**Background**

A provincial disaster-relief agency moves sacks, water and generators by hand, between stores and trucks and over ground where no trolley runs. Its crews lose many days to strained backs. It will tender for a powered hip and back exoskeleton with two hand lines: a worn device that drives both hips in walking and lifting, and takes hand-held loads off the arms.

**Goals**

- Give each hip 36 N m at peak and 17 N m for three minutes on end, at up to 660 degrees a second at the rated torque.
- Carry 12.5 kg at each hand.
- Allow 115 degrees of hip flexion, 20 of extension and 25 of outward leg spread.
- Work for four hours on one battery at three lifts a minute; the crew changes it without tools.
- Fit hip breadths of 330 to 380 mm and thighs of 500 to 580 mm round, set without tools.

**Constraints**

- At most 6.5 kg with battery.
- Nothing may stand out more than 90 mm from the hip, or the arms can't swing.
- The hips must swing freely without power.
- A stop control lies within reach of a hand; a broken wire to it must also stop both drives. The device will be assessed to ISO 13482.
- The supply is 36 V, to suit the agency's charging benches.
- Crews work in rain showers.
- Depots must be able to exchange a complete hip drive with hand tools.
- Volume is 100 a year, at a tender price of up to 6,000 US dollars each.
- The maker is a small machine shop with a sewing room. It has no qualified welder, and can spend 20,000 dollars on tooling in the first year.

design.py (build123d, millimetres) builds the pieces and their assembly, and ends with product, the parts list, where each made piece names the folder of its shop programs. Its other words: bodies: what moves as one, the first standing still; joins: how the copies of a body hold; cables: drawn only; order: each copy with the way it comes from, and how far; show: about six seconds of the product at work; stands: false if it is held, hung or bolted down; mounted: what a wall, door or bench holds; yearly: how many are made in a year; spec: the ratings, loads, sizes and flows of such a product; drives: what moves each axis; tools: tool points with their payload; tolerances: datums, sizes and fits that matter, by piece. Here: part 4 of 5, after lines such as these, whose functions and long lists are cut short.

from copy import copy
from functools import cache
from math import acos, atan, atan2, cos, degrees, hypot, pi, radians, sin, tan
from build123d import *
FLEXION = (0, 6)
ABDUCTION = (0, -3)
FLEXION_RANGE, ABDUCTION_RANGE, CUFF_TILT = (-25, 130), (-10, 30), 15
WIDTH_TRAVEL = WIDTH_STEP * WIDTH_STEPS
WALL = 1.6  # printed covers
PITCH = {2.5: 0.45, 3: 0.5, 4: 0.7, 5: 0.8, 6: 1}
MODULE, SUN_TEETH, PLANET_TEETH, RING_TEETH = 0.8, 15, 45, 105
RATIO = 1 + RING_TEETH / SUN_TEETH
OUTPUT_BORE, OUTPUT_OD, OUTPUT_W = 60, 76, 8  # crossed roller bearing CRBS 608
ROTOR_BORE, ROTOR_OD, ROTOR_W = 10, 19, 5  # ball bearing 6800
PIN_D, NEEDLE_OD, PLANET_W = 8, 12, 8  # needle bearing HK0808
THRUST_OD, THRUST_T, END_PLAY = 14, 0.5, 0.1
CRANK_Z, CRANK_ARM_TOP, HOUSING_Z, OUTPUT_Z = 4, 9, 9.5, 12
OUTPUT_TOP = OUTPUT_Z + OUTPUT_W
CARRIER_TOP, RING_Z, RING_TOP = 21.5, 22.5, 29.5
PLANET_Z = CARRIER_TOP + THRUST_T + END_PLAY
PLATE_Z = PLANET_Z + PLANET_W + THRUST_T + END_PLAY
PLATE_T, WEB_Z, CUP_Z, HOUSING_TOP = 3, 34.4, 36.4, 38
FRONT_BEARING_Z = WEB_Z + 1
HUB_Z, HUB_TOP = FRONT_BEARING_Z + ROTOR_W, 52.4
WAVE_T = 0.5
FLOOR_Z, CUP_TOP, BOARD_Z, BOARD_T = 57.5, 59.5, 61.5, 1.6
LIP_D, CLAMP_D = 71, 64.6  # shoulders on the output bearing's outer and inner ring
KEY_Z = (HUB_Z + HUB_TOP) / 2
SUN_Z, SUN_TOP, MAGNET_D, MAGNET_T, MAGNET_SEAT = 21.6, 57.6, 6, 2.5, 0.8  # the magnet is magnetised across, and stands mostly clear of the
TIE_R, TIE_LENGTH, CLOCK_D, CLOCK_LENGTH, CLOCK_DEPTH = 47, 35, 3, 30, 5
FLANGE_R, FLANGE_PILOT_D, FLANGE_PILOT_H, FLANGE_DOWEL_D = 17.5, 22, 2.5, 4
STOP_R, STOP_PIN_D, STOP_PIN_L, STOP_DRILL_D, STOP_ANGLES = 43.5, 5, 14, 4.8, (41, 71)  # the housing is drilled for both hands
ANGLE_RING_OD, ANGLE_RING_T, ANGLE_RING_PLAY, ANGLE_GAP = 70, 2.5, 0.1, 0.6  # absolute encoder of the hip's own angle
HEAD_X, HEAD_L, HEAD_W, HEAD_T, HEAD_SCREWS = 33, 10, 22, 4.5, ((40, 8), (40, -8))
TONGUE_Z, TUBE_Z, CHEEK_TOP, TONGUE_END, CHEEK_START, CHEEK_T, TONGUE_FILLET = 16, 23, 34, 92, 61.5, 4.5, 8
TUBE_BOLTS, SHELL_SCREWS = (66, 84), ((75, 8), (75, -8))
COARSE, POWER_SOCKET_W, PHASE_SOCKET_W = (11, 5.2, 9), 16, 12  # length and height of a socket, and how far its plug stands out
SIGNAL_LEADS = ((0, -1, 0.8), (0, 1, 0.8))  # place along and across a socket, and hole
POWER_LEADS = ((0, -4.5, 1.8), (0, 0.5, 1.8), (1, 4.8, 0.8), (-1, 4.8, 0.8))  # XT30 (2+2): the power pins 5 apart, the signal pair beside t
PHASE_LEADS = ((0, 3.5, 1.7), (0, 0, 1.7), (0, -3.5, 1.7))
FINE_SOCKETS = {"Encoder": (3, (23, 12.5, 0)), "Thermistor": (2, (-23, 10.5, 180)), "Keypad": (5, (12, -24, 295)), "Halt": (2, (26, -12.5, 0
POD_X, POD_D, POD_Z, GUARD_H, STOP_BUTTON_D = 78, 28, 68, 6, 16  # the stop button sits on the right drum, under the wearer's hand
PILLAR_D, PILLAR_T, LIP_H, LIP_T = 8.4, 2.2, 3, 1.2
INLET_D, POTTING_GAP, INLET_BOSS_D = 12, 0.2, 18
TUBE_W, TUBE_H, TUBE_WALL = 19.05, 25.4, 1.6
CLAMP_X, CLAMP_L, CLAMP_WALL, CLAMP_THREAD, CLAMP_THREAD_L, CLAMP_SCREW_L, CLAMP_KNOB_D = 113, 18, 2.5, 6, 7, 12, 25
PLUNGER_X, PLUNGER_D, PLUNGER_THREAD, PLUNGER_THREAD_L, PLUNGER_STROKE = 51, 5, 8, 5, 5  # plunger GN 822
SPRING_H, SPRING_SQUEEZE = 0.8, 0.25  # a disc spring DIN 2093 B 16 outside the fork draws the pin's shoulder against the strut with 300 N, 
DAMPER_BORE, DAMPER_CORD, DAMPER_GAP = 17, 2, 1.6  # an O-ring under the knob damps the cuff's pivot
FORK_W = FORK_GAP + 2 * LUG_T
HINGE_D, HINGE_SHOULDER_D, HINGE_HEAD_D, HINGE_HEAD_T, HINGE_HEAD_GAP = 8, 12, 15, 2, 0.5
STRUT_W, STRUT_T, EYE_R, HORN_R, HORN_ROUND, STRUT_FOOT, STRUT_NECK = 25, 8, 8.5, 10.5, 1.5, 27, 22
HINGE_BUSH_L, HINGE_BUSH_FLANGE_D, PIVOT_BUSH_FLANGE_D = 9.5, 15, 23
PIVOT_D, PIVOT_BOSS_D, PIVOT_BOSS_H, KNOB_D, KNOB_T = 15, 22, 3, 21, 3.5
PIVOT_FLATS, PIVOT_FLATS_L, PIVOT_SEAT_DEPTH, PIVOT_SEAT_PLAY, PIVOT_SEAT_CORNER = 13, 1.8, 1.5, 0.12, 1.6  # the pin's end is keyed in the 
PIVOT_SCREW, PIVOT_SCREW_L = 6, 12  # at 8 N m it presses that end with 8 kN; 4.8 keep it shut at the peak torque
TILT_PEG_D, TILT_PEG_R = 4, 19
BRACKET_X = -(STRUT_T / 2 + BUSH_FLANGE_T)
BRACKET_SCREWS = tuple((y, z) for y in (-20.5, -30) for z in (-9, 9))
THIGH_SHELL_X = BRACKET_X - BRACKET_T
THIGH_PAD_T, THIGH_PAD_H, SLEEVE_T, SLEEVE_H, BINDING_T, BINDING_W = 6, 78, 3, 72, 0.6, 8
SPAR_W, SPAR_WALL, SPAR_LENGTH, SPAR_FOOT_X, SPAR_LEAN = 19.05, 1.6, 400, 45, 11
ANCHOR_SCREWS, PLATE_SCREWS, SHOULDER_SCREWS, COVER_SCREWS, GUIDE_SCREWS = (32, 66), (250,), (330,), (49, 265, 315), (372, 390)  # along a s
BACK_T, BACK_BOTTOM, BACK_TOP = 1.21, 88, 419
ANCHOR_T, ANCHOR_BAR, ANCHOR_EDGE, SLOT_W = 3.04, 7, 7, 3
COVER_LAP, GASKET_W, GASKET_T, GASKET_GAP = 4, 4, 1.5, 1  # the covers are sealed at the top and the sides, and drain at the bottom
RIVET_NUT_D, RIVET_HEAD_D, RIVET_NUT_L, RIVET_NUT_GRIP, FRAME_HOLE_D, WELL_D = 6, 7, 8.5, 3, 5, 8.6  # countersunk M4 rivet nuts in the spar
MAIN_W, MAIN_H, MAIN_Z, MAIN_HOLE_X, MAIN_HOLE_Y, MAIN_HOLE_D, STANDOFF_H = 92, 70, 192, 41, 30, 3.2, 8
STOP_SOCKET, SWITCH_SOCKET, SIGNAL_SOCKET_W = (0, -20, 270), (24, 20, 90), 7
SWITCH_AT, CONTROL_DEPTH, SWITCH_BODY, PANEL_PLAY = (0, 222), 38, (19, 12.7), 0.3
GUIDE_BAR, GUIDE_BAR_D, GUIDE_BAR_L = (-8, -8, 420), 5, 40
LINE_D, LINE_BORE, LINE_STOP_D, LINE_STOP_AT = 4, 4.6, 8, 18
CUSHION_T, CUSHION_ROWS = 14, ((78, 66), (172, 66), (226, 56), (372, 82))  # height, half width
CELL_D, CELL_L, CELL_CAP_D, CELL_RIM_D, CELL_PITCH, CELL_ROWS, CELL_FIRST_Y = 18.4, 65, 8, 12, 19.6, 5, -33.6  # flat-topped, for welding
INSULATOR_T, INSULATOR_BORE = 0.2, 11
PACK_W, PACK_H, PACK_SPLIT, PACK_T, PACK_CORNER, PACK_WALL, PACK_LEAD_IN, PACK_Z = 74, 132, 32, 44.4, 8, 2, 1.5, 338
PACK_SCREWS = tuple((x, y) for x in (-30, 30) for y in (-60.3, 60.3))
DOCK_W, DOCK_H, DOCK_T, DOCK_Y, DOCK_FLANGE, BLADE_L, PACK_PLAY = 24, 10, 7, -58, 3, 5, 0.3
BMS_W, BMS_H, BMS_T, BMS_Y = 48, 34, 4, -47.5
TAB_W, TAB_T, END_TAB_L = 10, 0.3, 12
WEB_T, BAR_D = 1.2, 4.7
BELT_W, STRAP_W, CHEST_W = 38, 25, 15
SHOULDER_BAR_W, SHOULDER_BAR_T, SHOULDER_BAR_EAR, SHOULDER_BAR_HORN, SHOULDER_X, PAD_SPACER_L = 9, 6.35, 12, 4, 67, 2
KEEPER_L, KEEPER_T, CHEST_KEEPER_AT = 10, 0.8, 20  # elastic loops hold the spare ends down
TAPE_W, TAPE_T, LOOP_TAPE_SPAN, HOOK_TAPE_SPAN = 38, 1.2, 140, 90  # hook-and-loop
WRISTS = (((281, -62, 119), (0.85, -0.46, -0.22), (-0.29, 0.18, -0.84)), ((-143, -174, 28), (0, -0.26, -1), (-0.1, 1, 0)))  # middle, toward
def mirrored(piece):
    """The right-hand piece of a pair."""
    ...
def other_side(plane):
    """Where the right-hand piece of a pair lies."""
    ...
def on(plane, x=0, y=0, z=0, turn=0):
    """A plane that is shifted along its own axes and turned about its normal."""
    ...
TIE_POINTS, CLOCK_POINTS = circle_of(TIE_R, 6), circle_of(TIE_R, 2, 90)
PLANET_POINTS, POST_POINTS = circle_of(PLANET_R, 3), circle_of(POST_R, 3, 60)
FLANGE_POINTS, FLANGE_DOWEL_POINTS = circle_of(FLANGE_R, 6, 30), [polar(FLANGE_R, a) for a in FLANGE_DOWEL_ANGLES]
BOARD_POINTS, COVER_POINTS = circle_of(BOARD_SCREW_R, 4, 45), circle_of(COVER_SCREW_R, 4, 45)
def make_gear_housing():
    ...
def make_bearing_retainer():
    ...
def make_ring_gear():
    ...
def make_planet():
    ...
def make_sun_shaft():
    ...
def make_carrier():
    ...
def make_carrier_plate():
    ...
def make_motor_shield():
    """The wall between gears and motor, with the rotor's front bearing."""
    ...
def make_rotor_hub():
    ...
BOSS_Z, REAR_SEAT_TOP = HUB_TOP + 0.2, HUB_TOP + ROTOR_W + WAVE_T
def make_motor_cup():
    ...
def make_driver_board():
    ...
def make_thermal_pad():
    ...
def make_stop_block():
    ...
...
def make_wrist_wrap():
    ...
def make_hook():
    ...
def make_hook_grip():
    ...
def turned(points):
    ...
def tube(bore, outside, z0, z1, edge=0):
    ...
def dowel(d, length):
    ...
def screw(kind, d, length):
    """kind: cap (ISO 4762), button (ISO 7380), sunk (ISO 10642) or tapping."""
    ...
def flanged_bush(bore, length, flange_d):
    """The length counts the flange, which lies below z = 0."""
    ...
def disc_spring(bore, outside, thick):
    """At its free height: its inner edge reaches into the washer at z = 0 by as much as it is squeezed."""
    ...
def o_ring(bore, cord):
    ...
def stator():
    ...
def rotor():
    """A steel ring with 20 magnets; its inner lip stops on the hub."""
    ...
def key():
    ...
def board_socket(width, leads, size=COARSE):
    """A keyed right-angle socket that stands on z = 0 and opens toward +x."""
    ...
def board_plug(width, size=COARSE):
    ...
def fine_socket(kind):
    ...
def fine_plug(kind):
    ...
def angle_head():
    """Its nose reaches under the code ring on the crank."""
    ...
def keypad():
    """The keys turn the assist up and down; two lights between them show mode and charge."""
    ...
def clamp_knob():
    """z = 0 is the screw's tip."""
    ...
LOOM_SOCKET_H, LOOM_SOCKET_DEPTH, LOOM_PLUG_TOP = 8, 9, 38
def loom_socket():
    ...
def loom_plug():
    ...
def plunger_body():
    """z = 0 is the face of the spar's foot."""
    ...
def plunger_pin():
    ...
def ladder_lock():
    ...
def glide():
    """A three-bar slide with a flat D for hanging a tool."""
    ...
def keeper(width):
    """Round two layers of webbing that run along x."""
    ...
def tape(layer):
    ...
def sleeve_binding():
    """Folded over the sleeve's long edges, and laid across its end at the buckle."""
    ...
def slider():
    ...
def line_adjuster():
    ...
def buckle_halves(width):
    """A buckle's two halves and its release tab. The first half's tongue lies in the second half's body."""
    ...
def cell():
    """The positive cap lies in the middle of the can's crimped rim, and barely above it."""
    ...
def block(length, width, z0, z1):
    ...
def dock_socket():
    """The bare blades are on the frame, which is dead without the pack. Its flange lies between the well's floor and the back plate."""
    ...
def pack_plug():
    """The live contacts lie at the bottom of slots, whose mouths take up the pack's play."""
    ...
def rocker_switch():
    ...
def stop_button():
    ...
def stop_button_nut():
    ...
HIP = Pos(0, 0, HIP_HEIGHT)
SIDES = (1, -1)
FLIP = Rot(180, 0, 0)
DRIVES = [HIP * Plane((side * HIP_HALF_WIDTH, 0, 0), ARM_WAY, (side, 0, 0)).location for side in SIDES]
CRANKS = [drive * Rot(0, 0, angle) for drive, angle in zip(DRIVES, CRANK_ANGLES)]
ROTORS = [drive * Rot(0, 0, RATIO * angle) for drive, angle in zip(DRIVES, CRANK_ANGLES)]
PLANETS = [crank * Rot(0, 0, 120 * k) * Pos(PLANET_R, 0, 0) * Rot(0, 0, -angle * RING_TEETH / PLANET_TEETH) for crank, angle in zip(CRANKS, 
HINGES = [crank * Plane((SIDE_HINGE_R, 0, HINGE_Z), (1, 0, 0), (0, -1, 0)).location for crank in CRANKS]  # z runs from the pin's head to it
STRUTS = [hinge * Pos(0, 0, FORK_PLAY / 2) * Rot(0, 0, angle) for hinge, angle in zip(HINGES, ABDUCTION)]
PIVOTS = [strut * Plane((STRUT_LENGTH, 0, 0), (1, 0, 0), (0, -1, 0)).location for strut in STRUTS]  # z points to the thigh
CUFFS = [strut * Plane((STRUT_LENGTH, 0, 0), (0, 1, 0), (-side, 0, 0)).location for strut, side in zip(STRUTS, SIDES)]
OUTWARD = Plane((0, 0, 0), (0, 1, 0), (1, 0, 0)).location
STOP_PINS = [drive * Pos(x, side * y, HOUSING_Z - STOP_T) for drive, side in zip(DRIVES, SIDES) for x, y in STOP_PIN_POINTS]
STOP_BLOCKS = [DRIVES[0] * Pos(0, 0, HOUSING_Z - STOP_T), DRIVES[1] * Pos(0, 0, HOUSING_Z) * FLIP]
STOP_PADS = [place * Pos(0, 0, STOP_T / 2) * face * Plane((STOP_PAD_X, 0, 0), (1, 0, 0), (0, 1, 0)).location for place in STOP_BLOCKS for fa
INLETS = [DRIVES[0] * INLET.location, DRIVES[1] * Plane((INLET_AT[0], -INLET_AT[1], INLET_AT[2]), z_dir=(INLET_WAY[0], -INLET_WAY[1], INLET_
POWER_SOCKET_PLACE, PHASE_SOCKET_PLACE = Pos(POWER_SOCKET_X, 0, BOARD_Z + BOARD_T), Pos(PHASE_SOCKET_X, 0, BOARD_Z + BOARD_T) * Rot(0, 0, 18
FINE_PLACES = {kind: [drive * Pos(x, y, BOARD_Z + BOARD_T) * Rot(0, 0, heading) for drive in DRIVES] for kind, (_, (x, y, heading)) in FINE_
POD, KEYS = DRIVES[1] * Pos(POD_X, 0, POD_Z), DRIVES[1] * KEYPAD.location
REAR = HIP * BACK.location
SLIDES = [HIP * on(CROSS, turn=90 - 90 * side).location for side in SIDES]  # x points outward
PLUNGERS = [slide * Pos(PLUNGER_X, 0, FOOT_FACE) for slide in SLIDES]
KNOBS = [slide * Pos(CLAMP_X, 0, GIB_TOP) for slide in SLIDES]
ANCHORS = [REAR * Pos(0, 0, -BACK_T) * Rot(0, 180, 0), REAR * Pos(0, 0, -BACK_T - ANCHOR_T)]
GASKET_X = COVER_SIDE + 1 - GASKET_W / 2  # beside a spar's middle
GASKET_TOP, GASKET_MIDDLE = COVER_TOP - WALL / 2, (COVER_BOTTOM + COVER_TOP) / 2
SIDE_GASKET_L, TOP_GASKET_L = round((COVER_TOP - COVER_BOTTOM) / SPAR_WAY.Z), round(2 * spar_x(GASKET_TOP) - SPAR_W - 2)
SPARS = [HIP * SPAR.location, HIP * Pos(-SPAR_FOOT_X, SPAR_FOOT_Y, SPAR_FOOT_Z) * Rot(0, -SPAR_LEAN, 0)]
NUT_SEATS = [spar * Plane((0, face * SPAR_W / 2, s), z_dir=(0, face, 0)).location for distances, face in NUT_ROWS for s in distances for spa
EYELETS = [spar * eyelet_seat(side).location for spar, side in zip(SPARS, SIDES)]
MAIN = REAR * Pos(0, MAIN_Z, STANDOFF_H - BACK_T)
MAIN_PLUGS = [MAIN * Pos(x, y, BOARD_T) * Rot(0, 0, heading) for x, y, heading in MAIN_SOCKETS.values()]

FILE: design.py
STOP_PLUG, SWITCH_PLUG = (MAIN * Pos(x, y, BOARD_T) * Rot(0, 0, heading) for x, y, heading in (STOP_SOCKET, SWITCH_SOCKET))
LOOM_ENDS = [*INLETS, *[REAR * outlet.location for outlet in OUTLETS]]
PACK = REAR * Pos(0, PACK_Z, WELL_FLOOR)
CELL_WAYS = [1 - 2 * (k % 2) for k in range(len(CELL_POINTS))]
CELLS = [PACK * Plane((-way * CELL_L / 2, y, z), z_dir=(way, 0, 0)).location for (y, z), way in zip(CELL_POINTS, CELL_WAYS)]
LINKS = [PACK * Plane((way * CELL_L / 2, (a[0] + b[0]) / 2, (a[1] + b[1]) / 2), (0, b[0] - a[0], b[1] - a[1]), (way, 0, 0)).location for a, b, way in zip(CELL_POINTS, CELL_POINTS[1:], CELL_WAYS)]
END_TABS = [PACK * Plane((-CELL_L / 2, y - (END_TAB_L - TAB_W) / 2, z), (0, 1, 0), (-1, 0, 0)).location for y, z in (CELL_POINTS[0], CELL_POINTS[-1])]
HANDS = [HIP * Plane(at, Vector(way).cross(Vector(palm)).cross(Vector(way)), way).location for at, way, palm in WRISTS]


def both(plane):
    return [HIP * plane.location, HIP * other_side(plane).location]


def at_points(places, points, z, from_below=False):
    return [place * Pos(x, y, z) * Rot(180 * from_below, 0, 0) for place in places for x, y in points]


def point(place, x=0, y=0, z=0):
    return [round(v, 3) for v in (place * Pos(x, y, z)).position]


def way(place, x=0, y=0, z=1):
    return [round(v, 5) for v in ((place * Pos(x, y, z)).position - place.position).normalized()]


def copies(places, piece):
    return [place * piece for place in places]


SHOULDER_BAR_FRONT = -BACK_T - PAD_SPACER_L - SHOULDER_BAR_T
SHOULDER_BOLTS = at_points([REAR], on_spars(SHOULDER_SCREWS), SHOULDER_BAR_FRONT, True)

if __name__ == "__main__":
    wide_buckle, chest_buckle = buckle_halves(BELT_W), buckle_halves(CHEST_W)
    wide_buckles = [HIP * BELT_BUCKLE.location, *[cuff * CUFF_BUCKLE.location for cuff in CUFFS]]
    assembly = Compound(children=[
        HIP * CROSS.location * make_crossmember(),  # Crossmember-1
        *copies(SLIDES, make_slide_liner()),  # Slide liner
        *copies(at_points(SLIDES, [(CLAMP_X, 0)], GIB_Z), make_gib()),  # Gib
        *copies([slide * Plane.YZ.offset(CLAMP_X).location for slide in SLIDES], make_width_clamp()),  # Width clamp
        *copies(KNOBS, clamp_knob()),  # Clamp knob
        HIP * make_left_spar_foot(),  # Left spar foot-1
        HIP * make_right_spar_foot(),  # Right spar foot-1
        SPARS[0] * make_left_spar(),  # Left spar-1
        SPARS[1] * make_right_spar(),  # Right spar-1
        *copies(NUT_SEATS, turned([(2, -RIVET_NUT_L), (RIVET_NUT_D / 2, -RIVET_NUT_L), (RIVET_NUT_D / 2, (RIVET_NUT_D - RIVET_HEAD_D) / 2), (RIVET_HEAD_D / 2, 0), (2, 0)])),  # Rivet nut
        REAR * Pos(0, 0, -BACK_T) * make_back_plate(),  # Back plate-1
        *copies(at_points([REAR], on_spars(PLATE_SCREWS), -BACK_T, True), screw("button", 4, 10)),  # Plate screw
        *copies(at_points([MAIN], MAIN_HOLES, -STANDOFF_H), tube(3, STANDOFF_D, 0, STANDOFF_H)),  # Standoff
        *copies(ANCHORS, make_strap_anchor()),  # Strap anchor
        *copies(at_points([REAR], on_spars(ANCHOR_SCREWS), -BACK_T - ANCHOR_T, True), screw("button", 4, 12)),  # Belt screw
        *copies([REAR * Pos(-side * (spar_x(GASKET_MIDDLE) + GASKET_X), GASKET_MIDDLE) * Rot(0, 0, side * SPAR_LEAN) for side in SIDES], block(GASKET_W, SIDE_GASKET_L, 0, GASKET_T)),  # Side gasket
        REAR * Pos(0, GASKET_TOP) * block(TOP_GASKET_L, GASKET_W, 0, GASKET_T),  # Top gasket-1
        REAR * Pos(0, 0, -BACK_T - CUSHION_T) * make_back_cushion(),  # Back cushion-1
        MAIN * make_main_board(),  # Main board-1
        *copies(at_points([MAIN], MAIN_HOLES, BOARD_T), screw("button", 3, 6)),  # Main board screw
        REAR * make_lower_cover(),  # Lower cover-1
        REAR * make_upper_cover(),  # Upper cover-1
        *copies(at_points([REAR], on_spars(COVER_SCREWS), SPAR_W + WALL), screw("button", 4, 10)),  # Rear cover screw
        REAR * Pos(*SWITCH_AT, CONTROL_DEPTH) * rocker_switch(),  # Power switch-1
        STOP_PLUG * board_socket(SIGNAL_SOCKET_W, SIGNAL_LEADS),  # Stop socket-1
        STOP_PLUG * board_plug(SIGNAL_SOCKET_W),  # Stop plug-1
        SWITCH_PLUG * board_socket(SIGNAL_SOCKET_W, SIGNAL_LEADS),  # Switch socket-1
        SWITCH_PLUG * board_plug(SIGNAL_SOCKET_W),  # Switch plug-1
        SPARS[0] * make_left_shoulder_guide(),  # Left shoulder guide-1
        SPARS[1] * make_right_shoulder_guide(),  # Right shoulder guide-1
        *copies([spar * Plane((0, GUIDE_SEAT, s), z_dir=(0, 1, 0)).location for spar in SPARS for s in GUIDE_SCREWS], screw("button", 4, 10)),  # Guide screw
        *copies([spar * Plane((side * (GUIDE_BAR[0] + GUIDE_BAR_L / 2), *GUIDE_BAR[1:]), z_dir=(-side, 0, 0)).location for spar, side in zip(SPARS, SIDES)], dowel(GUIDE_BAR_D, GUIDE_BAR_L)),  # Lifter bar
        *copies(EYELETS, make_line_eyelet()),  # Line eyelet
        *copies(EYELETS, tube(LINE_D, LINE_STOP_D, LINE_STOP_AT, LINE_STOP_AT + 10, 0.5)),  # Line stop
        *copies(PLUNGERS, plunger_body()),  # Plunger body
        *copies(PLUNGERS, plunger_pin()),  # Plunger pin
        *copies(at_points(SLIDES, [(PLUNGER_X, 0)], -FOOT_FACE, True), screw("button", 3, 8)),  # Slide stop screw
        # Battery
        PACK * make_battery_case(),  # Battery case-1
        PACK * make_battery_lid(),  # Battery lid-1
        *copies(at_points([PACK], PACK_SCREWS, PACK_SPLIT + PACK_WALL), screw("tapping", 2.9, 9.5)),  # Battery screw
        *copies(CELLS, cell()),  # Cell
        *copies(CELLS, tube(INSULATOR_BORE, CELL_D - 0.4, CELL_L - INSULATOR_T, CELL_L)),  # Cell insulator
        *copies([PACK, PACK * Pos(0, 0, PACK_T) * Rot(0, 180, 0)], make_cell_holder()),  # Cell holder
        *copies(LINKS, block(CELL_PITCH + TAB_W, TAB_W, 0, TAB_T)),  # Cell link
        *copies(END_TABS, block(END_TAB_L, TAB_W, 0, TAB_T)),  # End tab
        PACK * Pos(0, BMS_Y, PACK_WALL) * block(BMS_W, BMS_T, 0, BMS_H),  # Protection board-1
        PACK * Pos(-14, BMS_Y - BMS_T / 2, BMS_H - 4) * Rot(90, 0, 0) * block(10.1, 3.1, 0, 3.1),  # Pack fuse-1
        PACK * Pos(0, DOCK_Y, 0) * pack_plug(),  # Pack plug-1
        PACK * Pos(0, DOCK_Y, 0) * dock_socket(),  # Dock socket-1
        # Hip arms and drives
        *copies(DRIVES, make_hip_tube()),  # Hip tube
        *copies(at_points(DRIVES, [(x, 0) for x in TUBE_BOLTS], TUBE_Z + TUBE_WALL), screw("cap", 5, 8)),  # Tube bolt
        *copies(DRIVES, make_gear_housing()),  # Gear housing
        *copies(DRIVES, tube(70, OUTPUT_OD, OUTPUT_Z, OUTPUT_TOP, 0.3)),  # Output bearing outer ring
        *copies(CRANKS, tube(OUTPUT_BORE, 69.8, OUTPUT_Z, OUTPUT_TOP, 0.3)),  # Output bearing inner ring
        *copies(DRIVES, make_bearing_retainer()),  # Bearing retainer
        *copies(DRIVES, make_ring_gear()),  # Ring gear
        *copies(CRANKS, make_carrier()),  # Carrier
        *copies(at_points(CRANKS, PLANET_POINTS, PLATE_Z + PLATE_T - 20.2), dowel(PIN_D, 20)),  # Planet pin
        *copies([place for z in (CARRIER_TOP, PLATE_Z - THRUST_T) for place in at_points(CRANKS, PLANET_POINTS, z)], tube(PIN_D + 0.1, THRUST_OD, 0, THRUST_T)),  # Thrust washer
        *copies(at_points(PLANETS, [(0, 0)], PLANET_Z), make_planet()),  # Planet
        *copies(PLANETS, tube(PIN_D + 0.04, NEEDLE_OD, PLANET_Z, PLANET_Z + PLANET_W, 0.3)),  # Needle bearing
        *copies(CRANKS, make_carrier_plate()),  # Carrier plate
        *copies(at_points(CRANKS, POST_POINTS, PLATE_Z + PLATE_T), screw("sunk", 3, 10)),  # Carrier screw
        *copies(DRIVES, make_motor_shield()),  # Motor shield
        *copies(DRIVES, make_motor_cup()),  # Motor cup
        *copies(DRIVES, stator()),  # Stator
        *copies(ROTORS, rotor()),  # Rotor
        *copies(ROTORS, make_rotor_hub()),  # Rotor hub
        *copies(ROTORS, make_sun_shaft()),  # Sun shaft
        *copies(ROTORS, key()),  # Rotor key
        *copies(at_points(ROTORS, [(0, 0)], SUN_TOP - MAGNET_SEAT), tube(0, MAGNET_D, 0, MAGNET_T, 0.2)),  # Encoder magnet
        *copies([rotor * Pos(0, 0, z) for rotor in ROTORS for z in (FRONT_BEARING_Z, HUB_TOP)], tube(ROTOR_BORE, 12.9, 0, ROTOR_W)),  # Rotor bearing inner ring

        *copies([drive * Pos(0, 0, z) for drive in DRIVES for z in (FRONT_BEARING_Z, HUB_TOP)], tube(13.3, ROTOR_OD, 0, ROTOR_W, 0.3)),  # Rotor bearing outer ring
        *copies(DRIVES, tube(14.5, ROTOR_OD - 0.3, REAR_SEAT_TOP - WAVE_T, REAR_SEAT_TOP + SPRING_SQUEEZE)),  # Preload washer
        *copies(at_points(DRIVES, CLOCK_POINTS, CUP_Z + CLOCK_DEPTH - CLOCK_LENGTH), dowel(CLOCK_D, CLOCK_LENGTH)),  # Stack dowel
        *copies(at_points(DRIVES, TIE_POINTS, HOUSING_Z, True), screw("sunk", 3, TIE_LENGTH)),  # Tie screw
        *copies(at_points(DRIVES, [(0, 0)], CUP_TOP), make_thermal_pad()),  # Thermal pad
        *copies(at_points(DRIVES, [(0, 0)], BOARD_Z), make_driver_board()),  # Driver board
        *copies(at_points(DRIVES, BOARD_POINTS, BOARD_Z + BOARD_T), screw("button", 2.5, 5)),  # Driver board screw
        *copies([drive * POWER_SOCKET_PLACE for drive in DRIVES] + MAIN_PLUGS, board_socket(POWER_SOCKET_W, POWER_LEADS)),  # Power socket
        *copies([drive * POWER_SOCKET_PLACE for drive in DRIVES] + MAIN_PLUGS, board_plug(POWER_SOCKET_W)),  # Power plug
        *copies([drive * PHASE_SOCKET_PLACE for drive in DRIVES], board_socket(PHASE_SOCKET_W, PHASE_LEADS)),  # Phase socket
        *copies([drive * PHASE_SOCKET_PLACE for drive in DRIVES], board_plug(PHASE_SOCKET_W)),  # Phase plug
        *copies(FINE_PLACES["Encoder"], fine_socket("Encoder")),  # Encoder socket
        *copies(FINE_PLACES["Encoder"], fine_plug("Encoder")),  # Encoder plug
        *copies(FINE_PLACES["Thermistor"], fine_socket("Thermistor")),  # Thermistor socket
        *copies(FINE_PLACES["Thermistor"], fine_plug("Thermistor")),  # Thermistor plug
        *copies(FINE_PLACES["Keypad"], fine_socket("Keypad")),  # Keypad socket
        FINE_PLACES["Keypad"][1] * fine_plug("Keypad"),  # Keypad plug-1
        *copies(FINE_PLACES["Halt"], fine_socket("Halt")),  # Halt socket
        FINE_PLACES["Halt"][1] * fine_plug("Halt"),  # Halt plug-1
        KEYS * keypad(),  # Keypad-1
        POD * stop_button(),  # Stop button-1
        POD * stop_button_nut(),  # Stop button nut-1
        *copies(LOOM_ENDS, loom_socket()),  # Loom socket
        *copies(LOOM_ENDS, loom_plug()),  # Loom plug
        DRIVES[0] * make_left_drum_shell(),  # Left drum shell-1
        DRIVES[1] * make_right_drum_shell(),  # Right drum shell-1
        *copies(at_points(DRIVES, SHELL_SCREWS, TONGUE_Z - WALL, True), screw("button", 3, 8)),  # Shell screw
        *copies(DRIVES, make_tube_collar()),  # Tube collar
        DRIVES[0] * make_left_drum_cover(),  # Left drum cover-1
        DRIVES[1] * make_right_drum_cover(),  # Right drum cover-1
        *copies(at_points(DRIVES, COVER_POINTS, BOARD_Z + PILLAR_T), screw("button", 2.5, 6)),  # Drum cover screw
        *copies(STOP_PINS, dowel(STOP_PIN_D, STOP_PIN_L)),  # Stop pin
        *copies(STOP_BLOCKS, make_stop_block()),  # Stop block
        *copies(STOP_PADS, make_stop_pad()),  # Stop pad
        *copies(DRIVES, angle_head()),  # Angle head
        *copies(at_points(DRIVES, HEAD_SCREWS, HOUSING_Z - HEAD_T, True), screw("button", 2.5, 10)),  # Angle head screw
        *copies(CRANKS, tube(CLAMP_D + ANGLE_RING_PLAY, ANGLE_RING_OD, CRANK_ARM_TOP, CRANK_ARM_TOP + ANGLE_RING_T)),  # Angle ring
        # Thigh links
        *copies(CRANKS, make_crank()),  # Crank
        *copies(at_points(CRANKS, FLANGE_POINTS, CRANK_Z, True), screw("sunk", 4, 16)),  # Crank screw
        *copies(at_points(CRANKS, FLANGE_DOWEL_POINTS, OUTPUT_Z - 6), dowel(FLANGE_DOWEL_D, 12)),  # Crank dowel
        *copies(CRANKS, make_inner_cap()),  # Inner cap
        *copies(at_points(CRANKS, [(0, 0)], WALL, True), screw("button", 3, 8)),  # Cap screw
        *copies(at_points(HINGES, [(0, 0)], -FORK_W / 2 - HINGE_HEAD_GAP), make_hinge_pin()),  # Hinge pin
        *copies(HINGES, tube(5.3, HINGE_HEAD_D, HINGE_END, HINGE_END + 1.2)),  # Hinge washer
        *copies(at_points(HINGES, [(0, 0)], HINGE_END + 1.2), screw("button", 5, 10)),  # Hinge screw
        *copies(STRUTS, make_strut()),  # Strut
        *copies([strut * end * Pos(0, 0, -STRUT_W / 2) for strut in STRUTS for end in (Location(), FLIP)], flanged_bush(HINGE_D, HINGE_BUSH_L, HINGE_BUSH_FLANGE_D)),  # Hinge bush
        *copies(at_points(HINGES, [(0, 0)], HINGE_END, True), disc_spring(8.2, 16, 0.6)),  # Hinge spring
        *copies(at_points(PIVOTS, [(0, 0)], -(STRUT_T + DAMPER_GAP) / 2 - PIVOT_BOSS_H), o_ring(DAMPER_BORE, DAMPER_CORD)),  # Pivot damper
        *copies(at_points(PIVOTS, [(0, 0)], STRUT_T / 2, True), flanged_bush(PIVOT_D, PIVOT_BUSH_L, PIVOT_BUSH_FLANGE_D)),  # Pivot bush
        *copies(at_points(PIVOTS, [(TILT_PEG_R, 0)], -STRUT_T / 2), dowel(TILT_PEG_D, 12)),  # Tilt peg
        *copies(at_points(PIVOTS, [(0, 0)], PIVOT_SEAT_DEPTH - BRACKET_X - PIVOT_LENGTH), make_cuff_pin()),  # Cuff pin
        *copies(at_points(PIVOTS, [(0, 0)], -THIGH_SHELL_X), screw("button", PIVOT_SCREW, PIVOT_SCREW_L)),  # Cuff pin screw
        *copies([cuff * OUTWARD * Pos(0, 0, THIGH_SHELL_X) for cuff in CUFFS], make_cuff_bracket()),  # Cuff bracket
        *copies(at_points([cuff * OUTWARD for cuff in CUFFS], BRACKET_SCREWS, BRACKET_X), screw("button", 3, 8)),  # Bracket screw
        *copies([cuff * THIGH_SHELL_PLACE for cuff in CUFFS], make_thigh_shell()),  # Thigh shell
        *copies([cuff * THIGH_PAD_PLACE for cuff in CUFFS], make_thigh_pad()),  # Thigh pad
        *copies([cuff * SLEEVE_PLACE for cuff in CUFFS], make_thigh_sleeve()),  # Thigh sleeve
        *copies([cuff * SLEEVE_PLACE for cuff in CUFFS], sleeve_binding()),  # Sleeve binding
        *copies([cuff * CUFF_LOOP.place.location for cuff in CUFFS], strap(CUFF_LOOP)),  # Cuff loop
        *copies([cuff * THIGH_STRAP.place.location for cuff in CUFFS], strap(THIGH_STRAP)),  # Thigh strap
        *copies([cuff * REAR_PAD.place.location for cuff in CUFFS], make_rear_thigh_pad()),  # Rear thigh pad
        *copies([cuff * THIGH_KEEPER.location for cuff in CUFFS], keeper(BELT_W)),  # Thigh keeper
        # Harness
        *copies(wide_buckles, wide_buckle[0]),  # Buckle tongue
        *copies(wide_buckles, wide_buckle[1]),  # Buckle body
        *copies(wide_buckles, wide_buckle[2]),  # Buckle tab
        both(SHOULDER.place)[0] * make_left_shoulder_pad(),  # Left shoulder pad-1
        both(SHOULDER.place)[1] * make_right_shoulder_pad(),  # Right shoulder pad-1
        REAR * Pos(0, SHOULDER_BAR_Z, SHOULDER_BAR_FRONT) * make_shoulder_bar(),  # Shoulder bar-1
        *copies(SHOULDER_BOLTS, tube(4.3, 8, -SHOULDER_BAR_T - PAD_SPACER_L, -SHOULDER_BAR_T)),  # Pad spacer
        *copies(SHOULDER_BOLTS, screw("button", 4, 20)),  # Shoulder screw
        both(SHOULDER_FACE.place)[0] * make_left_shoulder_facing(),  # Left shoulder facing-1
        both(SHOULDER_FACE.place)[1] * make_right_shoulder_facing(),  # Right shoulder facing-1
        *copies(both(UPPER_LOCK) + both(LOWER_LOCK), ladder_lock()),  # Ladder lock
        both(LIFTER.place)[0] * strap(LIFTER),  # Left load lifter-1
        both(LIFTER.place)[1] * mirrored(strap(LIFTER)),  # Right load lifter-1
        both(LIFTER_TAIL.place)[0] * strap(LIFTER_TAIL),  # Left lifter tail-1
        both(LIFTER_TAIL.place)[1] * mirrored(strap(LIFTER_TAIL)),  # Right lifter tail-1
        *copies(both(LOCK_LOOP.place), strap(LOCK_LOOP)),  # Lock loop
        both(FLANK.place)[0] * strap(FLANK),  # Left flank strap-1
        both(FLANK.place)[1] * mirrored(strap(FLANK)),  # Right flank strap-1
        both(LEFT_BELT.place)[0] * strap(LEFT_BELT),  # Left belt-1
        both(RIGHT_BELT.place)[1] * mirrored(strap(RIGHT_BELT)),  # Right belt-1
        HIP * GLIDE.location * glide(),  # Belt glide-1
        *copies(both(SLIDER), slider()),  # Chest slider
        HIP * SHORT_CHEST.place.location * strap(SHORT_CHEST),  # Short chest strap-1
        HIP * LONG_CHEST.place.location * strap(LONG_CHEST),  # Long chest strap-1
        HIP * CHEST_KEEPER.location * keeper(CHEST_W),  # Chest keeper-1
        HIP * on(CHEST_BUCKLE, turn=180).location * chest_buckle[0],  # Chest buckle tongue-1
        HIP * on(CHEST_BUCKLE, turn=180).location * chest_buckle[1],  # Chest buckle body-1
        # Wrist sets
        *copies([hand * WRIST_CUFF_PLACE for hand in HANDS], make_wrist_cuff()),  # Wrist cuff
        *copies([hand * WRIST_WRAP_PLACE for hand in HANDS], make_wrist_wrap()),  # Wrist wrap
        *copies([hand * LOOP_TAPE_PLACE for hand in HANDS], tape(LOOP_TAPE)),  # Loop tape
        *copies([hand * HOOK_TAPE_PLACE for hand in HANDS], tape(HOOK_TAPE)),  # Hook tape
        *copies([hand * HOOK_STRAP.place.location for hand in HANDS], strap(HOOK_STRAP)),  # Hook strap
        *copies([hand * ADJUSTER_BAR.location for hand in HANDS], line_adjuster()),  # Line adjuster
        *copies([hand * HOOK_PLACE for hand in HANDS], make_hook()),  # Hook
        *copies([hand * GRIP_PLACE for hand in HANDS], make_hook_grip()),  # Hook grip
    ])


# ======================================================================= Product
NAMES = ("left", "right")
RATED_TORQUE, PEAK_TORQUE, THIGH_FORCE, HAND_LOAD = 17, 36, 150, 12.5  # N m at a hip, N on a thigh, kg on a hook
HIP_SPEED, KNOB_TURN = 660, 360  # degrees a second at the rated torque, on 27 V or more; degrees that free a width clamp
ANODISED, PRINTED, WEBBING, PADDING = "#202124 anodised", "#232427 plastic", "#1b1b1d fabric", "#2b2b2e fabric"
AL6061, AL7075, AL5052, GEAR_STEEL = "aluminium 6061-T6", "aluminium 7075-T6", "aluminium 5052-H32", "case-hardening steel 16MnCr5"
MADE = {  # (material, finish): pieces
    (AL6061, ANODISED): ("Crossmember", "Left spar", "Right spar", "Width clamp", "Back plate", "Strap anchor", "Shoulder bar", "Hip tube", "Gear housing", "Motor cup", "Stop block", "Cuff bracket", "Thigh shell",
                         "Line eyelet"),
    (AL6061, "aluminium"): ("Bearing retainer", "Motor shield", "Rotor hub", "Gib"),
    (AL7075, ANODISED): ("Crank", "Strut", "Cuff pin", "Left spar foot", "Right spar foot"),
    (AL7075, "aluminium"): ("Carrier", "Carrier plate"),
    (AL5052, ANODISED): ("Hook",),
    (GEAR_STEEL, "steel"): ("Sun shaft", "Planet"),
    ("alloy steel 42CrMo4", "steel"): ("Ring gear",),
    ("stainless steel 420", "stainless steel"): ("Hinge pin",),
    ("PA12", PRINTED): ("Lower cover", "Upper cover", "Left shoulder guide", "Right shoulder guide", "Battery case", "Battery lid", "Left drum shell", "Right drum shell", "Left drum cover", "Right drum cover", "Inner cap",
                        "Slide liner", "Cell holder"),
    ("FR4", "green plastic"): ("Main board", "Driver board"),
    ("silicone", "grey rubber"): ("Thermal pad",),
    ("rubber NBR", "black rubber"): ("Stop pad", "Hook grip"),
    ("foam", "black rubber"): ("Tube collar",),  # closed-cell EPDM
    ("foam", PADDING): ("Back cushion", "Left shoulder pad", "Right shoulder pad", "Thigh pad", "Rear thigh pad", "Wrist cuff"),  # foam with a knit laminated to both faces
    ("fabric", WEBBING): ("Left shoulder facing", "Right shoulder facing", "Thigh sleeve", "Wrist wrap")}
STRAPS = {
    "Left belt": LEFT_BELT, "Right belt": RIGHT_BELT, "Thigh strap": THIGH_STRAP, "Cuff loop": CUFF_LOOP, "Left flank strap": FLANK, "Right flank strap": FLANK, "Left load lifter": LIFTER, "Right load lifter": LIFTER,
    "Left lifter tail": LIFTER_TAIL, "Right lifter tail": LIFTER_TAIL, "Lock loop": LOCK_LOOP, "Short chest strap": SHORT_CHEST, "Long chest strap": LONG_CHEST, "Hook strap": HOOK_STRAP}
TAPES = {  # sold by the metre, like the webbing
    "Loop tape": f"sew-on loop tape {TAPE_W} wide, cut to {LOOP_TAPE.length:.0f}", "Hook tape": f"sew-on hook tape {TAPE_W} wide, cut to {HOOK_TAPE.length:.0f}",
    "Thigh keeper": f"elastic keeper loop {KEEPER_L} wide for {BELT_W} mm webbing", "Chest keeper": f"elastic keeper loop {KEEPER_L} wide for {CHEST_W} mm webbing",
    "Sleeve binding": f"woven binding tape 19 x {BINDING_T}, cut to {2 * SLEEVE.length + SLEEVE_H:.0f}"}
TAPES |= {name: f"woven nylon webbing {band.width:.0f} x {WEB_T}, hot-cut to {band.length:.0f}" for name, band in STRAPS.items()}
BLACK_STANDARD = {  # all machine screws go in with medium thread lock
    "Plate screw": "ISO7380 M4x10", "Rear cover screw": "ISO7380 M4x10", "Guide screw": "ISO7380 M4x10", "Battery screw": "TAPPING 2.9x9.5", "Main board screw": "ISO7380 M3x6", "Slide stop screw": "ISO7380 M3x8",
    "Tube bolt": "ISO4762 M5x8", "Carrier screw": "ISO10642 M3x10", "Tie screw": f"ISO10642 M3x{TIE_LENGTH}", "Driver board screw": "ISO7380 M2.5x5", "Shell screw": "ISO7380 M3x8", "Drum cover screw": "ISO7380 M2.5x6",
    "Crank screw": "ISO10642 M4x16", "Cap screw": "ISO7380 M3x8", "Hinge screw": "ISO7380 M5x10", "Cuff pin screw": f"ISO7380 M{PIVOT_SCREW}x{PIVOT_SCREW_L}", "Shoulder screw": "ISO7380 M4x20", "Belt screw": "ISO7380 M4x12",
    "Angle head screw": "ISO7380 M2.5x10"}
STANDARD = {
    "Bracket screw": "ISO7380 M3x8", "Standoff": "STANDOFF M3x8", "Lifter bar": "ISO2338 5x40", "Stack dowel": f"ISO2338 {CLOCK_D}x{CLOCK_LENGTH}", "Crank dowel": "ISO2338 4x12",
    "Pivot damper": f"ORING {DAMPER_BORE}x{DAMPER_CORD}", "Encoder magnet": "MAGNET 6x2.5", "Rotor bearing inner ring": "BEARING 6800", "Rotor bearing outer ring": "BEARING 6800"}
MOTOR = "frameless brushless torque motor 88 x 20 with winding thermistor, for a 36 V battery, 2.2 N m at 9.3 A and 900 rpm rated on 27 V, 4.8 N m at 21.3 A peak"
ROLLER_BEARING = "sealed crossed roller bearing CRBS 608, 60 x 76 x 8"
PLUNGER = "spring index plunger with rest position GN 822 C, pin 5, M8 x 0.75"
FOAM_TAPE = f"self-adhesive closed-cell EPDM foam tape {GASKET_W} x {GASKET_T}"
BUCKLE, CHEST_CLIP = "adjustable magnetic buckle with pull tab for 38 mm webbing", "adjustable side-release buckle for 15 mm webbing"
UNITS = {  # name, material, finish, grams
    "Stator": (MOTOR, "steel", "copper", 245), "Rotor": (MOTOR, "steel", "steel", 72),
    "Output bearing outer ring": (ROLLER_BEARING, "steel", "steel", 44), "Output bearing inner ring": (ROLLER_BEARING, "steel", "steel", 50),
    "Needle bearing": ("drawn cup needle bearing HK0808, 8 x 12 x 8", "steel", "steel", 3), "Planet pin": ("hardened and ground dowel pin ISO 8734 8 h6 x 20", "steel", "steel", 7.8),
    "Thrust washer": ("hardened shim washer DIN 988 8 x 14 x 0.5", "steel", "steel", 0.4), "Preload washer": ("wave washer for a 19 mm bearing, 1.5 high when free", "spring steel", "steel", 0.2),
    "Stop pin": ("hardened and ground dowel pin ISO 8734 5 x 14", "steel", "steel", 2.1), "Tilt peg": ("hardened and ground dowel pin ISO 8734 4 x 12", "steel", "steel", 1.2),
    "Rotor key": ("parallel key DIN 6885 A 3 x 3 x 8", "steel", "steel", 0.5),
    "Hinge bush": ("flanged steel-backed PTFE bush PAF 08095, 8 x 10 x 9.5", "steel", "steel", 2.4), "Pivot bush": ("flanged steel-backed PTFE bush PAF 15120, 15 x 17 x 12", "steel", "steel", 5.6),
    "Hinge spring": ("disc spring DIN 2093 B 16, 16 x 8.2 x 0.6, 1.05 high", "stainless spring steel 301", "stainless steel", 0.7),
    "Hinge washer": ("washer ISO 7093 M5", "stainless steel 304", "stainless steel", 1.4),
    "Pad spacer": ("spacer sleeve for M4, 8 across, 2 long", "aluminium", "aluminium", 0.2),
    "Clamp knob": ("star knob 25 with a stud M6 x 12", "steel", "black plastic", 8),
    "Side gasket": (f"{FOAM_TAPE}, {SIDE_GASKET_L} long", "foam", "black rubber", 0.3), "Top gasket": (f"{FOAM_TAPE}, {TOP_GASKET_L} long", "foam", "black rubber", 0.2),
    "Angle ring": ("magnetic code ring for an absolute off-axis encoder, 70 across", "steel", "dark grey plastic", 7), "Angle head": ("read head of an absolute off-axis encoder, 3.3 V 20 mA, PWM output", "PA6", "black plastic", 2),
    "Keypad": ("self-adhesive membrane keypad, 2 keys and 2 lights, 3.3 V 10 mA", "PET", "#3a3a3d plastic", 2),
    "Rivet nut": ("blind rivet nut M4 with a small countersunk head, for a 6 mm hole", "aluminium", "aluminium", 0.4),
    "Plunger body": (PLUNGER, "steel", "blackened steel", 5), "Plunger pin": (PLUNGER, "steel", "black plastic", 7),
    "Line stop": ("swaged stop sleeve for a 4 mm line", "aluminium", "aluminium", 1), "Line adjuster": ("rope cleat for a 4 mm line with a bar for 25 mm webbing", "PA6", "black plastic", 6),
    "Buckle tongue": (BUCKLE, "PA6", "black plastic", 9), "Buckle body": (BUCKLE, "PA6", "black plastic", 15), "Buckle tab": (BUCKLE, "TPU", "#e8452c plastic", 1.5),
    "Chest buckle tongue": (CHEST_CLIP, "acetal (POM)", "black plastic", 2), "Chest buckle body": (CHEST_CLIP, "acetal (POM)", "#3a3a3d plastic", 3),
    "Ladder lock": ("ladder lock for 25 mm webbing", "acetal (POM)", "black plastic", 4), "Belt glide": ("three-bar slide with a D for 38 mm webbing", "acetal (POM)", "#3a3a3d plastic", 6),
    "Chest slider": ("sternum strap slider for 15 mm webbing", "acetal (POM)", "black plastic", 2),
    "Cell": ("flat-top lithium-ion cell in a steel can, size 18650, 3.6 V 3 Ah 30 A", "steel DC01", "nickel", 46), "Cell insulator": ("self-adhesive fish-paper ring 18 x 11 x 0.2", "card", "green plastic", 0.04),
    "Cell link": ("nickel-plated cell tab 10 x 0.3 x 30", "steel DC01", "nickel", 0.8), "End tab": ("nickel-plated cell tab 10 x 0.3 x 12", "steel DC01", "nickel", 0.3),
    "Protection board": ("10S lithium-ion protection board 36 V 30 A with balancing and thermistor", "FR4", "green plastic", 14), "Pack fuse": ("surface-mount fuse 10.1 x 3.1, 25 A 72 V DC", "brass", "white plastic", 0.3),
    "Pack plug": ("4-slot battery connector with shrouded female contacts, 60 V 30 A", "PA6", "black plastic", 3), "Dock socket": ("4-blade flanged battery connector, 60 V 30 A", "PA6", "black plastic", 4),
    "Power switch": ("snap-in rocker switch 21 x 15, 48 V DC 1 A", "PA6", "black plastic", 4), "Stop button": ("sealed latching stop button for a 16 mm hole, two normally closed contacts, 60 V 1 A", "PA6", "red plastic", 8),
    "Stop button nut": ("panel nut M16 x 1", "PA6", "black plastic", 0.5),
    "Power socket": ("board socket XT30 (2+2), 60 V 15 A, 30 A peak", "PA6", "black plastic", 1.5), "Power plug": ("cable plug XT30 (2+2), 60 V 15 A, 30 A peak", "PA6", "black plastic", 1.5),
    "Phase socket": ("board socket MR30, 3 poles, 15 A, 30 A peak", "PA6", "yellow plastic", 1.2), "Phase plug": ("cable plug MR30, 3 poles, 15 A, 30 A peak", "PA6", "yellow plastic", 1.2),
    "Stop socket": ("board socket JST PH, 2 poles", "PA6", "white plastic", 0.3), "Stop plug": ("cable plug JST PH, 2 poles", "PA6", "white plastic", 0.3),
    "Switch socket": ("board socket JST PH, 2 poles", "PA6", "white plastic", 0.3), "Switch plug": ("cable plug JST PH, 2 poles", "PA6", "white plastic", 0.3),
    "Loom socket": ("M12 hybrid panel socket 2+4, 60 V 16 A", "brass", "nickel", 7), "Loom plug": ("M12 hybrid plug 2+4 with coupling nut, 60 V 16 A", "PA6", "black plastic", 9)}
UNITS |= {f"{kind} {part}": (f"{where} {part} Molex PicoBlade, {poles} poles", "PA6", "white plastic", 0.2) for kind, (poles, _) in FINE_SOCKETS.items() for where, part in (("board", "socket"), ("cable", "plug"))}
pieces = {name: {"folder": name.lower().replace(" ", "_"), "material": material, "finish": finish} for (material, finish), names in MADE.items() for name in names}
pieces |= {name: {"bought": size, "finish": "blackened steel"} for name, size in BLACK_STANDARD.items()} | {name: {"bought": size} for name, size in STANDARD.items()}
pieces |= {name: dict(zip(("bought", "material", "finish", "grams"), unit)) for name, unit in UNITS.items()}
pieces |= {name: {"bought": size, "material": "fabric", "finish": WEBBING} for name, size in TAPES.items()}
pieces["Plunger body"]["threads"] = [{"male": True, "d": PLUNGER_THREAD, "pitch": 0.75, "from": [0, 0, 0], "to": [0, 0, -PLUNGER_THREAD_L]}]
pieces["Clamp knob"]["threads"] = [{"male": True, "d": CLAMP_THREAD, "pitch": PITCH[CLAMP_THREAD], "from": [0, 0, CLAMP_SCREW_L], "to": [0, 0, 0]}]
pieces["Rivet nut"]["threads"] = [{"male": False, "d": 4, "pitch": PITCH[4], "from": [0, 0, -RIVET_NUT_GRIP], "to": [0, 0, -RIVET_NUT_L]}]
for name, male, z0, z1 in (("Stop button", True, 0, -8), ("Stop button nut", False, -WALL, -WALL - 3)):
    pieces[name]["threads"] = [{"male": male, "d": STOP_BUTTON_D, "pitch": 1, "from": [0, 0, z0], "to": [0, 0, z1]}]
for name, male in (("Loom socket", True), ("Loom plug", False)):
    pieces[name]["threads"] = [{"male": male, "d": INLET_D, "pitch": 1, "from": [0, 0, 2 + 0.4 * (not male)], "to": [0, 0, LOOM_SOCKET_H]}]
for spring in ("Preload washer", "Hinge spring"):
    pieces[spring]["flexible"] = True


def every(name, count, first=1):
    return [f"{name}-{k}" for k in range(first, first + count)]

def side_parts(i):
    """Bodies, joins, joints, couples, stops and assembly steps of one side."""
    side, Side, sign = NAMES[i], NAMES[i].title(), SIDES[i]
    one = lambda name: f"{name}-{i + 1}"
    some = lambda name, count: every(name, count, i * count + 1)
    handed = lambda name: f"{Side} {name}-1"
    drive, crank, cuff, hand = DRIVES[i], CRANKS[i], CUFFS[i], HANDS[i]
    out, inward, to_screw, to_thigh = way(drive), way(drive, z=-1), way(HINGES[i]), way(PIVOTS[i])
    back = lambda v: [-c for c in v]
    planets, needles, pins, inner, outer = some("Planet", 3), some("Needle bearing", 3), some("Planet pin", 3), some("Rotor bearing inner ring", 2), some("Rotor bearing outer ring", 2)
    washers = some("Thrust washer", 3), every("Thrust washer", 3, 7 + 3 * i)
    buckle = [f"Buckle {part}-{i + 2}" for part in ("tongue", "body", "tab")]
    fine_sockets, controls = [one(f"{kind} socket") for kind in FINE_SOCKETS], ["Keypad-1", "Keypad plug-1", "Halt plug-1", "Stop button-1", "Stop button nut-1"] * i
    bodies = {
        f"{side} arm": [*map(one, ("Hip tube", "Gear housing", "Output bearing outer ring", "Bearing retainer", "Ring gear", "Motor shield", "Motor cup", "Stator", "Preload washer", "Thermal pad", "Driver board", "Power socket", "Power plug",
                                   "Phase socket", "Phase plug", "Encoder plug", "Thermistor plug", "Loom socket", "Loom plug", "Stop block", "Angle head", "Tube collar")), handed("drum shell"), handed("drum cover"), *outer, *fine_sockets, *controls,
                        *some("Tube bolt", 2), *some("Stack dowel", 2), *some("Tie screw", 6), *some("Driver board screw", 4), *some("Shell screw", 2), *some("Drum cover screw", 4), *some("Stop pin", 2), *some("Stop pad", 2),
                        *some("Angle head screw", 2)],
        f"{side} plunger": [one("Plunger pin")], f"{side} knob": [one("Clamp knob")],
        f"{side} crank": [*map(one, ("Crank", "Carrier", "Carrier plate", "Output bearing inner ring", "Inner cap", "Cap screw", "Hinge pin", "Hinge spring", "Hinge washer", "Hinge screw", "Angle ring")), *pins, *washers[0], *washers[1], *some("Carrier screw", 3),
                          *some("Crank screw", 6), *some("Crank dowel", 2)],
        f"{side} rotor": [*map(one, ("Sun shaft", "Rotor hub", "Rotor", "Rotor key", "Encoder magnet")), *inner],
        **{f"{side} planet {k + 1}": [planets[k], needles[k]] for k in range(3)},
        f"{side} strut": [one("Strut"), one("Tilt peg"), *some("Hinge bush", 2), one("Pivot bush")],
        f"{side} cuff": [*map(one, ("Cuff bracket", "Cuff pin", "Pivot damper", "Cuff pin screw", "Thigh shell", "Thigh pad", "Thigh sleeve", "Sleeve binding", "Cuff loop", "Thigh strap", "Thigh keeper", "Rear thigh pad")),
                         *some("Bracket screw", 4), *buckle],
        f"{side} hand": [*map(one, ("Wrist cuff", "Wrist wrap", "Loop tape", "Hook tape", "Hook strap", "Line adjuster", "Hook", "Hook grip"))]}
    joins = [
        [one("Output bearing outer ring"), one("Gear housing"), "press"], [one("Output bearing inner ring"), one("Carrier"), "press"], [one("Stator"), one("Motor cup"), "glue"], [one("Rotor"), one("Rotor hub"), "glue"],
        [one("Rotor hub"), one("Sun shaft"), "press"], [one("Encoder magnet"), one("Sun shaft"), "glue"], [outer[0], one("Motor shield"), "glue"], [outer[1], one("Motor cup"), "glue"], [one("Tilt peg"), one("Strut"), "press"],
        *[[ring, one("Sun shaft"), "press"] for ring in inner], *[[pin, one("Carrier"), "press"] for pin in pins + some("Crank dowel", 2)], *[[needle, planet, "press"] for needle, planet in zip(needles, planets)],
        *[[pin, one("Gear housing"), "press"] for pin in some("Stack dowel", 2) + some("Stop pin", 2)], *[[pin, one("Stop block"), "press"] for pin in some("Stop pin", 2)],
        *[[pad, one("Stop block"), "glue"] for pad in some("Stop pad", 2)], [one("Angle ring"), one("Crank"), "glue"], *[[socket, one("Driver board"), "solder"] for socket in fine_sockets],
        *[[one(f"{kind} plug"), one(f"{kind} socket"), "press"] for kind in ("Encoder", "Thermistor")], *[[bush, one("Strut"), "press"] for bush in [*some("Hinge bush", 2), one("Pivot bush")]],
        [one("Thermal pad"), one("Motor cup"), "glue"], [one("Power socket"), one("Driver board"), "solder"], [one("Phase socket"), one("Driver board"), "solder"], [one("Phase plug"), one("Phase socket"), "press"],
        [one("Loom socket"), handed("drum shell"), "glue"], [f"Loom socket-{i + 3}", "Lower cover-1", "glue"],  # potted
        [handed("spar foot"), "Crossmember-1", "glue"], [handed("spar"), handed("spar foot"), "glue"], [one("Width clamp"), "Crossmember-1", "glue"],  # toughened epoxy, with glass beads that keep the gap even
        [one("Side gasket"), "Back plate-1", "glue"], [one("Tube collar"), handed("drum shell"), "glue"],
        *[[one(name), handed("shoulder guide"), "glue"] for name in ("Lifter bar", "Line eyelet")], [one("Line stop"), handed("shoulder guide"), "rests"],
        [one("Thigh pad"), one("Thigh shell"), "glue"], [one("Thigh sleeve"), one("Thigh shell"), "glue"], [one("Hook grip"), one("Hook"), "glue"],
        [one("Rear thigh pad"), one("Thigh strap"), "glue"], [handed("shoulder facing"), handed("shoulder pad"), "glue"],  # laminated
        [one("Wrist wrap"), one("Wrist cuff"), "glue"], *[[one(name), one("Wrist wrap"), "sew"] for name in ("Loop tape", "Hook tape")],  # the wrap's bridge and tab stay free
        [one("Sleeve binding"), one("Thigh sleeve"), "sew"], [one("Thigh keeper"), one("Thigh strap"), "sew"],
        *[[a, b, "sew"] for a, b in ((handed("lifter tail"), handed("shoulder facing")), (one("Lock loop"), handed("shoulder facing")), (one("Chest slider"), handed("shoulder facing")), (one("Hook strap"), one("Wrist wrap")))],
        *[[a, b, "sew"] for a, b in (  # each goes round the fitting's bar and is sewn to itself
            (one("Cuff loop"), buckle[0]), (handed("load lifter"), one("Ladder lock")), (one("Lock loop"), f"Ladder lock-{i + 3}"), (one("Hook strap"), one("Line adjuster")))],
        [handed("lifter tail"), one("Ladder lock"), "clamp"], [handed("flank strap"), f"Ladder lock-{i + 3}", "tie"],
        [one("Thigh strap"), buckle[1], "tie"],  # each of these three is threaded through its lock or buckle, which grips it at any length
        *[[a, b, "tie"] for a, b in (  # each goes through a slot and is sewn to itself
            (one("Thigh strap"), one("Cuff bracket")), (handed("flank strap"), one("Strap anchor")), (handed("belt"), one("Strap anchor")), (one("Hook strap"), one("Hook")))]]
    abduction = [limit - ABDUCTION[i] for limit in ABDUCTION_RANGE]
    joints = [
        {"name": f"{side} lock", "type": "slide", "on": "frame", "moves": f"{side} plunger", "at": point(PLUNGERS[i]), "axis": way(PLUNGERS[i]), "range": [0, PLUNGER_STROKE], "holds_by": [one("Plunger pin"), one("Plunger body")]},
        {"name": f"{side} clamp", "type": "screw", "on": "frame", "moves": f"{side} knob", "at": point(KNOBS[i]), "axis": way(KNOBS[i]), "pitch": PITCH[CLAMP_THREAD], "range": [0, 360 * round(CLAMP_TOP - GIB_TOP + 1)], "comes_out": True,
         "holds_by": [one("Clamp knob"), one("Gib")]},
        {"name": f"{side} width", "type": "slide", "on": "frame", "moves": f"{side} arm", "at": point(SLIDES[i], CLAMP_X), "axis": out, "range": [0, WIDTH_TRAVEL], "after": {f"{side} lock": PLUNGER_STROKE, f"{side} clamp": KNOB_TURN},
         "holds_by": [one("Plunger pin"), one("Hip tube")]},
        {"name": f"{side} hip", "type": "hinge", "on": f"{side} arm", "moves": f"{side} crank", "at": point(drive, z=OUTPUT_Z + OUTPUT_W / 2), "axis": [-1, 0, 0], "range": [limit - FLEXION[i] for limit in FLEXION_RANGE]},
        {"name": f"{side} motor", "type": "hinge", "on": f"{side} arm", "moves": f"{side} rotor", "at": point(drive, z=KEY_Z), "axis": [-1, 0, 0]},
        *[{"name": f"{side} planet {k + 1}", "type": "hinge", "on": f"{side} crank", "moves": f"{side} planet {k + 1}", "at": point(PLANETS[3 * i + k], z=PLANET_Z + PLANET_W / 2), "axis": [-1, 0, 0]} for k in range(3)],
        {"name": f"{side} abduction", "type": "hinge", "on": f"{side} crank", "moves": f"{side} strut", "at": point(STRUTS[i]), "axis": way(STRUTS[i]), "range": abduction, "after": {f"{NAMES[1 - i]} abduction": 20},
         "holds_by": [one("Hinge pin"), some("Hinge bush", 2)[0]]},
        {"name": f"{side} cuff tilt", "type": "hinge", "on": f"{side} strut", "moves": f"{side} cuff", "at": point(PIVOTS[i]), "axis": to_thigh, "range": [-CUFF_TILT, CUFF_TILT],
         "holds_by": [one("Pivot damper"), one("Strut")]},
        {"name": f"{side} hand line", "type": "ball", "on": "frame", "moves": f"{side} hand", "at": point(EYELETS[i], z=EYELET_FACE), "axis": [0, 0, 1], "slack": True, "holds_by": "hand"}]
    couples = [{"follows": f"{side} motor", "drive": f"{side} hip", "ratio": RATIO, "between": [one("Sun shaft"), planets[0]], "planet": True},
               *[{"follows": f"{side} planet {k + 1}", "drive": f"{side} hip", "ratio": -RING_TEETH / PLANET_TEETH, "between": [planets[k], one("Ring gear")], "planet": True} for k in range(3)]]
    stops = [*[{"joint": f"{side} width", "at": at, "between": [one("Hip tube"), one("Slide stop screw")]} for at in (0, WIDTH_TRAVEL)],
             *[{"joint": f"{side} lock", "at": at, "between": [one("Plunger pin"), one("Plunger body")]} for at in (0, PLUNGER_STROKE)],
             {"joint": f"{side} clamp", "at": 0, "between": [one("Clamp knob"), one("Gib")]},
             *[{"joint": f"{side} abduction", "at": at, "between": [one("Strut"), one("Crank")]} for at in abduction],
             *[{"joint": f"{side} cuff tilt", "at": at, "between": [one("Cuff bracket"), one("Tilt peg")]} for at in (-CUFF_TILT, CUFF_TILT)]]
    put = lambda names, source=None, travel=40: {"put": names if isinstance(names, list) else [names]} | ({"from": source, "travel": travel} if source else {})
    group = lambda name, *steps: {"group": f"{side} {name}", "steps": list(steps)}
    threaded = lambda name: {"put": [name], "in_place": "threaded"}
    order = [
        group("rotor", put(one("Sun shaft")), put([inner[0], outer[0]], out), put(one("Rotor key"), way(ROTORS[i], 1, 0, 0), 15), put(one("Rotor hub"), out), put(one("Rotor"), out), put([inner[1], outer[1]], out), put(one("Encoder magnet"), out)),
        group("motor", put(one("Motor cup")), put(one("Stator"), inward), put(one("Preload washer"), inward), put(f"@{side} rotor", inward, 50), put(one("Motor shield"), inward)),
        *[group(f"planet {k + 1}", put(planets[k]), put(needles[k], out, 15)) for k in range(3)],
        group("driver", put(one("Driver board")), put([one("Power socket"), one("Phase socket"), *fine_sockets], out, 15)),
        group("stop", put(one("Stop block")), *[put(pad, way(place, z=-1), 10) for pad, place in zip(some("Stop pad", 2), STOP_PADS[2 * i:])]),
        group("crank", put(one("Crank")), put(one("Angle ring"), out, 20)),
        *[group("cover", put(handed("drum cover")), put(["Keypad-1", "Stop button-1"], out, 30), put("Stop button nut-1", inward, 25))] * i,
        group("shell", put(handed("drum shell")), put(one("Loom socket"), way(INLETS[i]), 25)),
        group("cuff", put(one("Cuff bracket")), put(one("Thigh shell"), to_thigh), put(some("Bracket screw", 4), back(to_thigh), 20)),
        group("strut", put(one("Strut")), put(some("Hinge bush", 2)[0], way(STRUTS[i], z=-1), 20), put(some("Hinge bush", 2)[1], way(STRUTS[i]), 20),
              put([one("Pivot bush"), one("Tilt peg")], to_thigh, 20), put(one("Pivot damper"), back(to_thigh), 10), put(one("Cuff pin"), back(to_thigh), 25), put(f"@{side} cuff", to_thigh, 30),
              put(one("Cuff pin screw"), to_thigh, 20)),
        group("drive", put(one("Gear housing")), put(some("Stack dowel", 2), out), put([one("Output bearing outer ring"), one("Output bearing inner ring")], out), put(one("Bearing retainer"), out), put(one("Carrier"), out), put(one("Ring gear"), out),
              put(pins, out), put(washers[0], out), *[put(f"@{side} planet {k + 1}", out) for k in range(3)], put(washers[1], out), put(one("Carrier plate"), out), put(some("Carrier screw", 3), out), put(f"@{side} motor", out),
              put(some("Tie screw", 6), inward, 45), put(one("Thermal pad"), out, 15), put(f"@{side} driver", out, 15), put(some("Driver board screw", 4), out, 15), put(one("Phase plug"), way(drive, -1, 0, 0), 12),
              put(one("Thermistor plug"), way(drive, -1, 0, 0), 8), put(some("Stop pin", 2), inward, 25), put(f"@{side} stop", inward, 15), put(f"@{side} shell", inward, 60), put(some("Shell screw", 2), inward, 20),
              put(some("Crank dowel", 2), inward, 20), put(f"@{side} crank", inward, 30), put(some("Crank screw", 6), inward, 25), put(one("Angle head"), inward, 15), put(some("Angle head screw", 2), inward, 20),
              put(one("Encoder plug"), way(drive, 1, 0, 0), 8), put(one("Inner cap"), inward, 25), put(one("Cap screw"), inward, 20), put(one("Hip tube"), way(drive, 1, 0, 0), 90), threaded(one("Tube collar")), put(some("Tube bolt", 2), out),
              put(one("Power plug"), way(drive, 1, 0, 0), 12), *[put(f"{kind} plug-1", way(FINE_PLACES[kind][i], 1, 0, 0), 8) for kind in ("Keypad", "Halt") * i],
              put(f"@{side} cover" if i else handed("drum cover"), out, 30), put(some("Drum cover screw", 4), out, 20))]
    frame = [put(handed("spar foot"), out, 90), put(one("Slide liner"), out, 130), put(one("Gib"), way(KNOBS[i]), 10), put(one("Width clamp"), out, 30), put(handed("spar"), way(SPARS[i]), 70)]
    on_frame = [
        put(f"@{side} drive", out, 130), put(one("Slide stop screw"), way(PLUNGERS[i], z=-1), 15), put([one("Plunger body"), one("Plunger pin")], way(PLUNGERS[i]), 20), put(one("Clamp knob"), way(KNOBS[i]), 15),
        put(f"@{side} strut", way(crank, 1, 0, 0), 30), put(one("Hinge pin"), back(to_screw), 55), put(one("Hinge spring"), to_screw, 10), put(one("Hinge washer"), to_screw, 15), put(one("Hinge screw"), to_screw, 20),
        put(one("Loom plug"), way(INLETS[i]), 15), put(f"Loom plug-{i + 3}", way(LOOM_ENDS[i + 2]), 15)]
    sewn = [
        put(one("Thigh pad"), way(cuff, -1, 1, 0), 20), put(one("Thigh sleeve"), way(cuff, 0, -1, 0), 30), threaded(one("Sleeve binding")),
        put(buckle, way(cuff * CUFF_BUCKLE.location), 15), threaded(one("Cuff loop")), threaded(one("Thigh strap")), threaded(one("Thigh keeper")),
        threaded(one("Rear thigh pad")), threaded(handed("shoulder facing")), threaded(handed("shoulder pad")),
        *[put(name, way(both(plane)[i]), 20) for name, plane in ((one("Ladder lock"), UPPER_LOCK), (f"Ladder lock-{i + 3}", LOWER_LOCK), (one("Chest slider"), SLIDER))],
        *map(threaded, (handed("lifter tail"), handed("load lifter"), one("Lock loop"), handed("belt"), handed("flank strap"))),
        put(f"@{side} wrist set", [0, -1, 0], 100)]
    order.append(group("wrist set", put(one("Hook")), put(one("Hook grip"), way(hand * GRIP_PLACE, -1, 0, 1), 20), put(one("Line adjuster"), way(hand, 0, 0, -1)), *map(threaded, map(one, ("Hook strap", "Wrist wrap", "Loop tape", "Hook tape", "Wrist cuff")))))
    return {"bodies": bodies, "joins": joins, "joints": joints, "couples": couples, "stops": stops, "order": order, "frame": frame, "on frame": on_frame, "sewn": sewn}


LEFT, RIGHT = side_parts(0), side_parts(1)
REARWARD, FORWARD = [0, 1, 0], [0, -1, 0]


def step(names, source=None, travel=30):
    return {"put": names if isinstance(names, list) else [names]} | ({"from": source, "travel": travel} if source else {})


ORDER = [
    *LEFT["order"], *RIGHT["order"],
    *[{"group": f"cell {k + 1}", "steps": [step(f"Cell-{k + 1}"), step(f"Cell insulator-{k + 1}", way(place), 10)]} for k, place in enumerate(CELLS)],
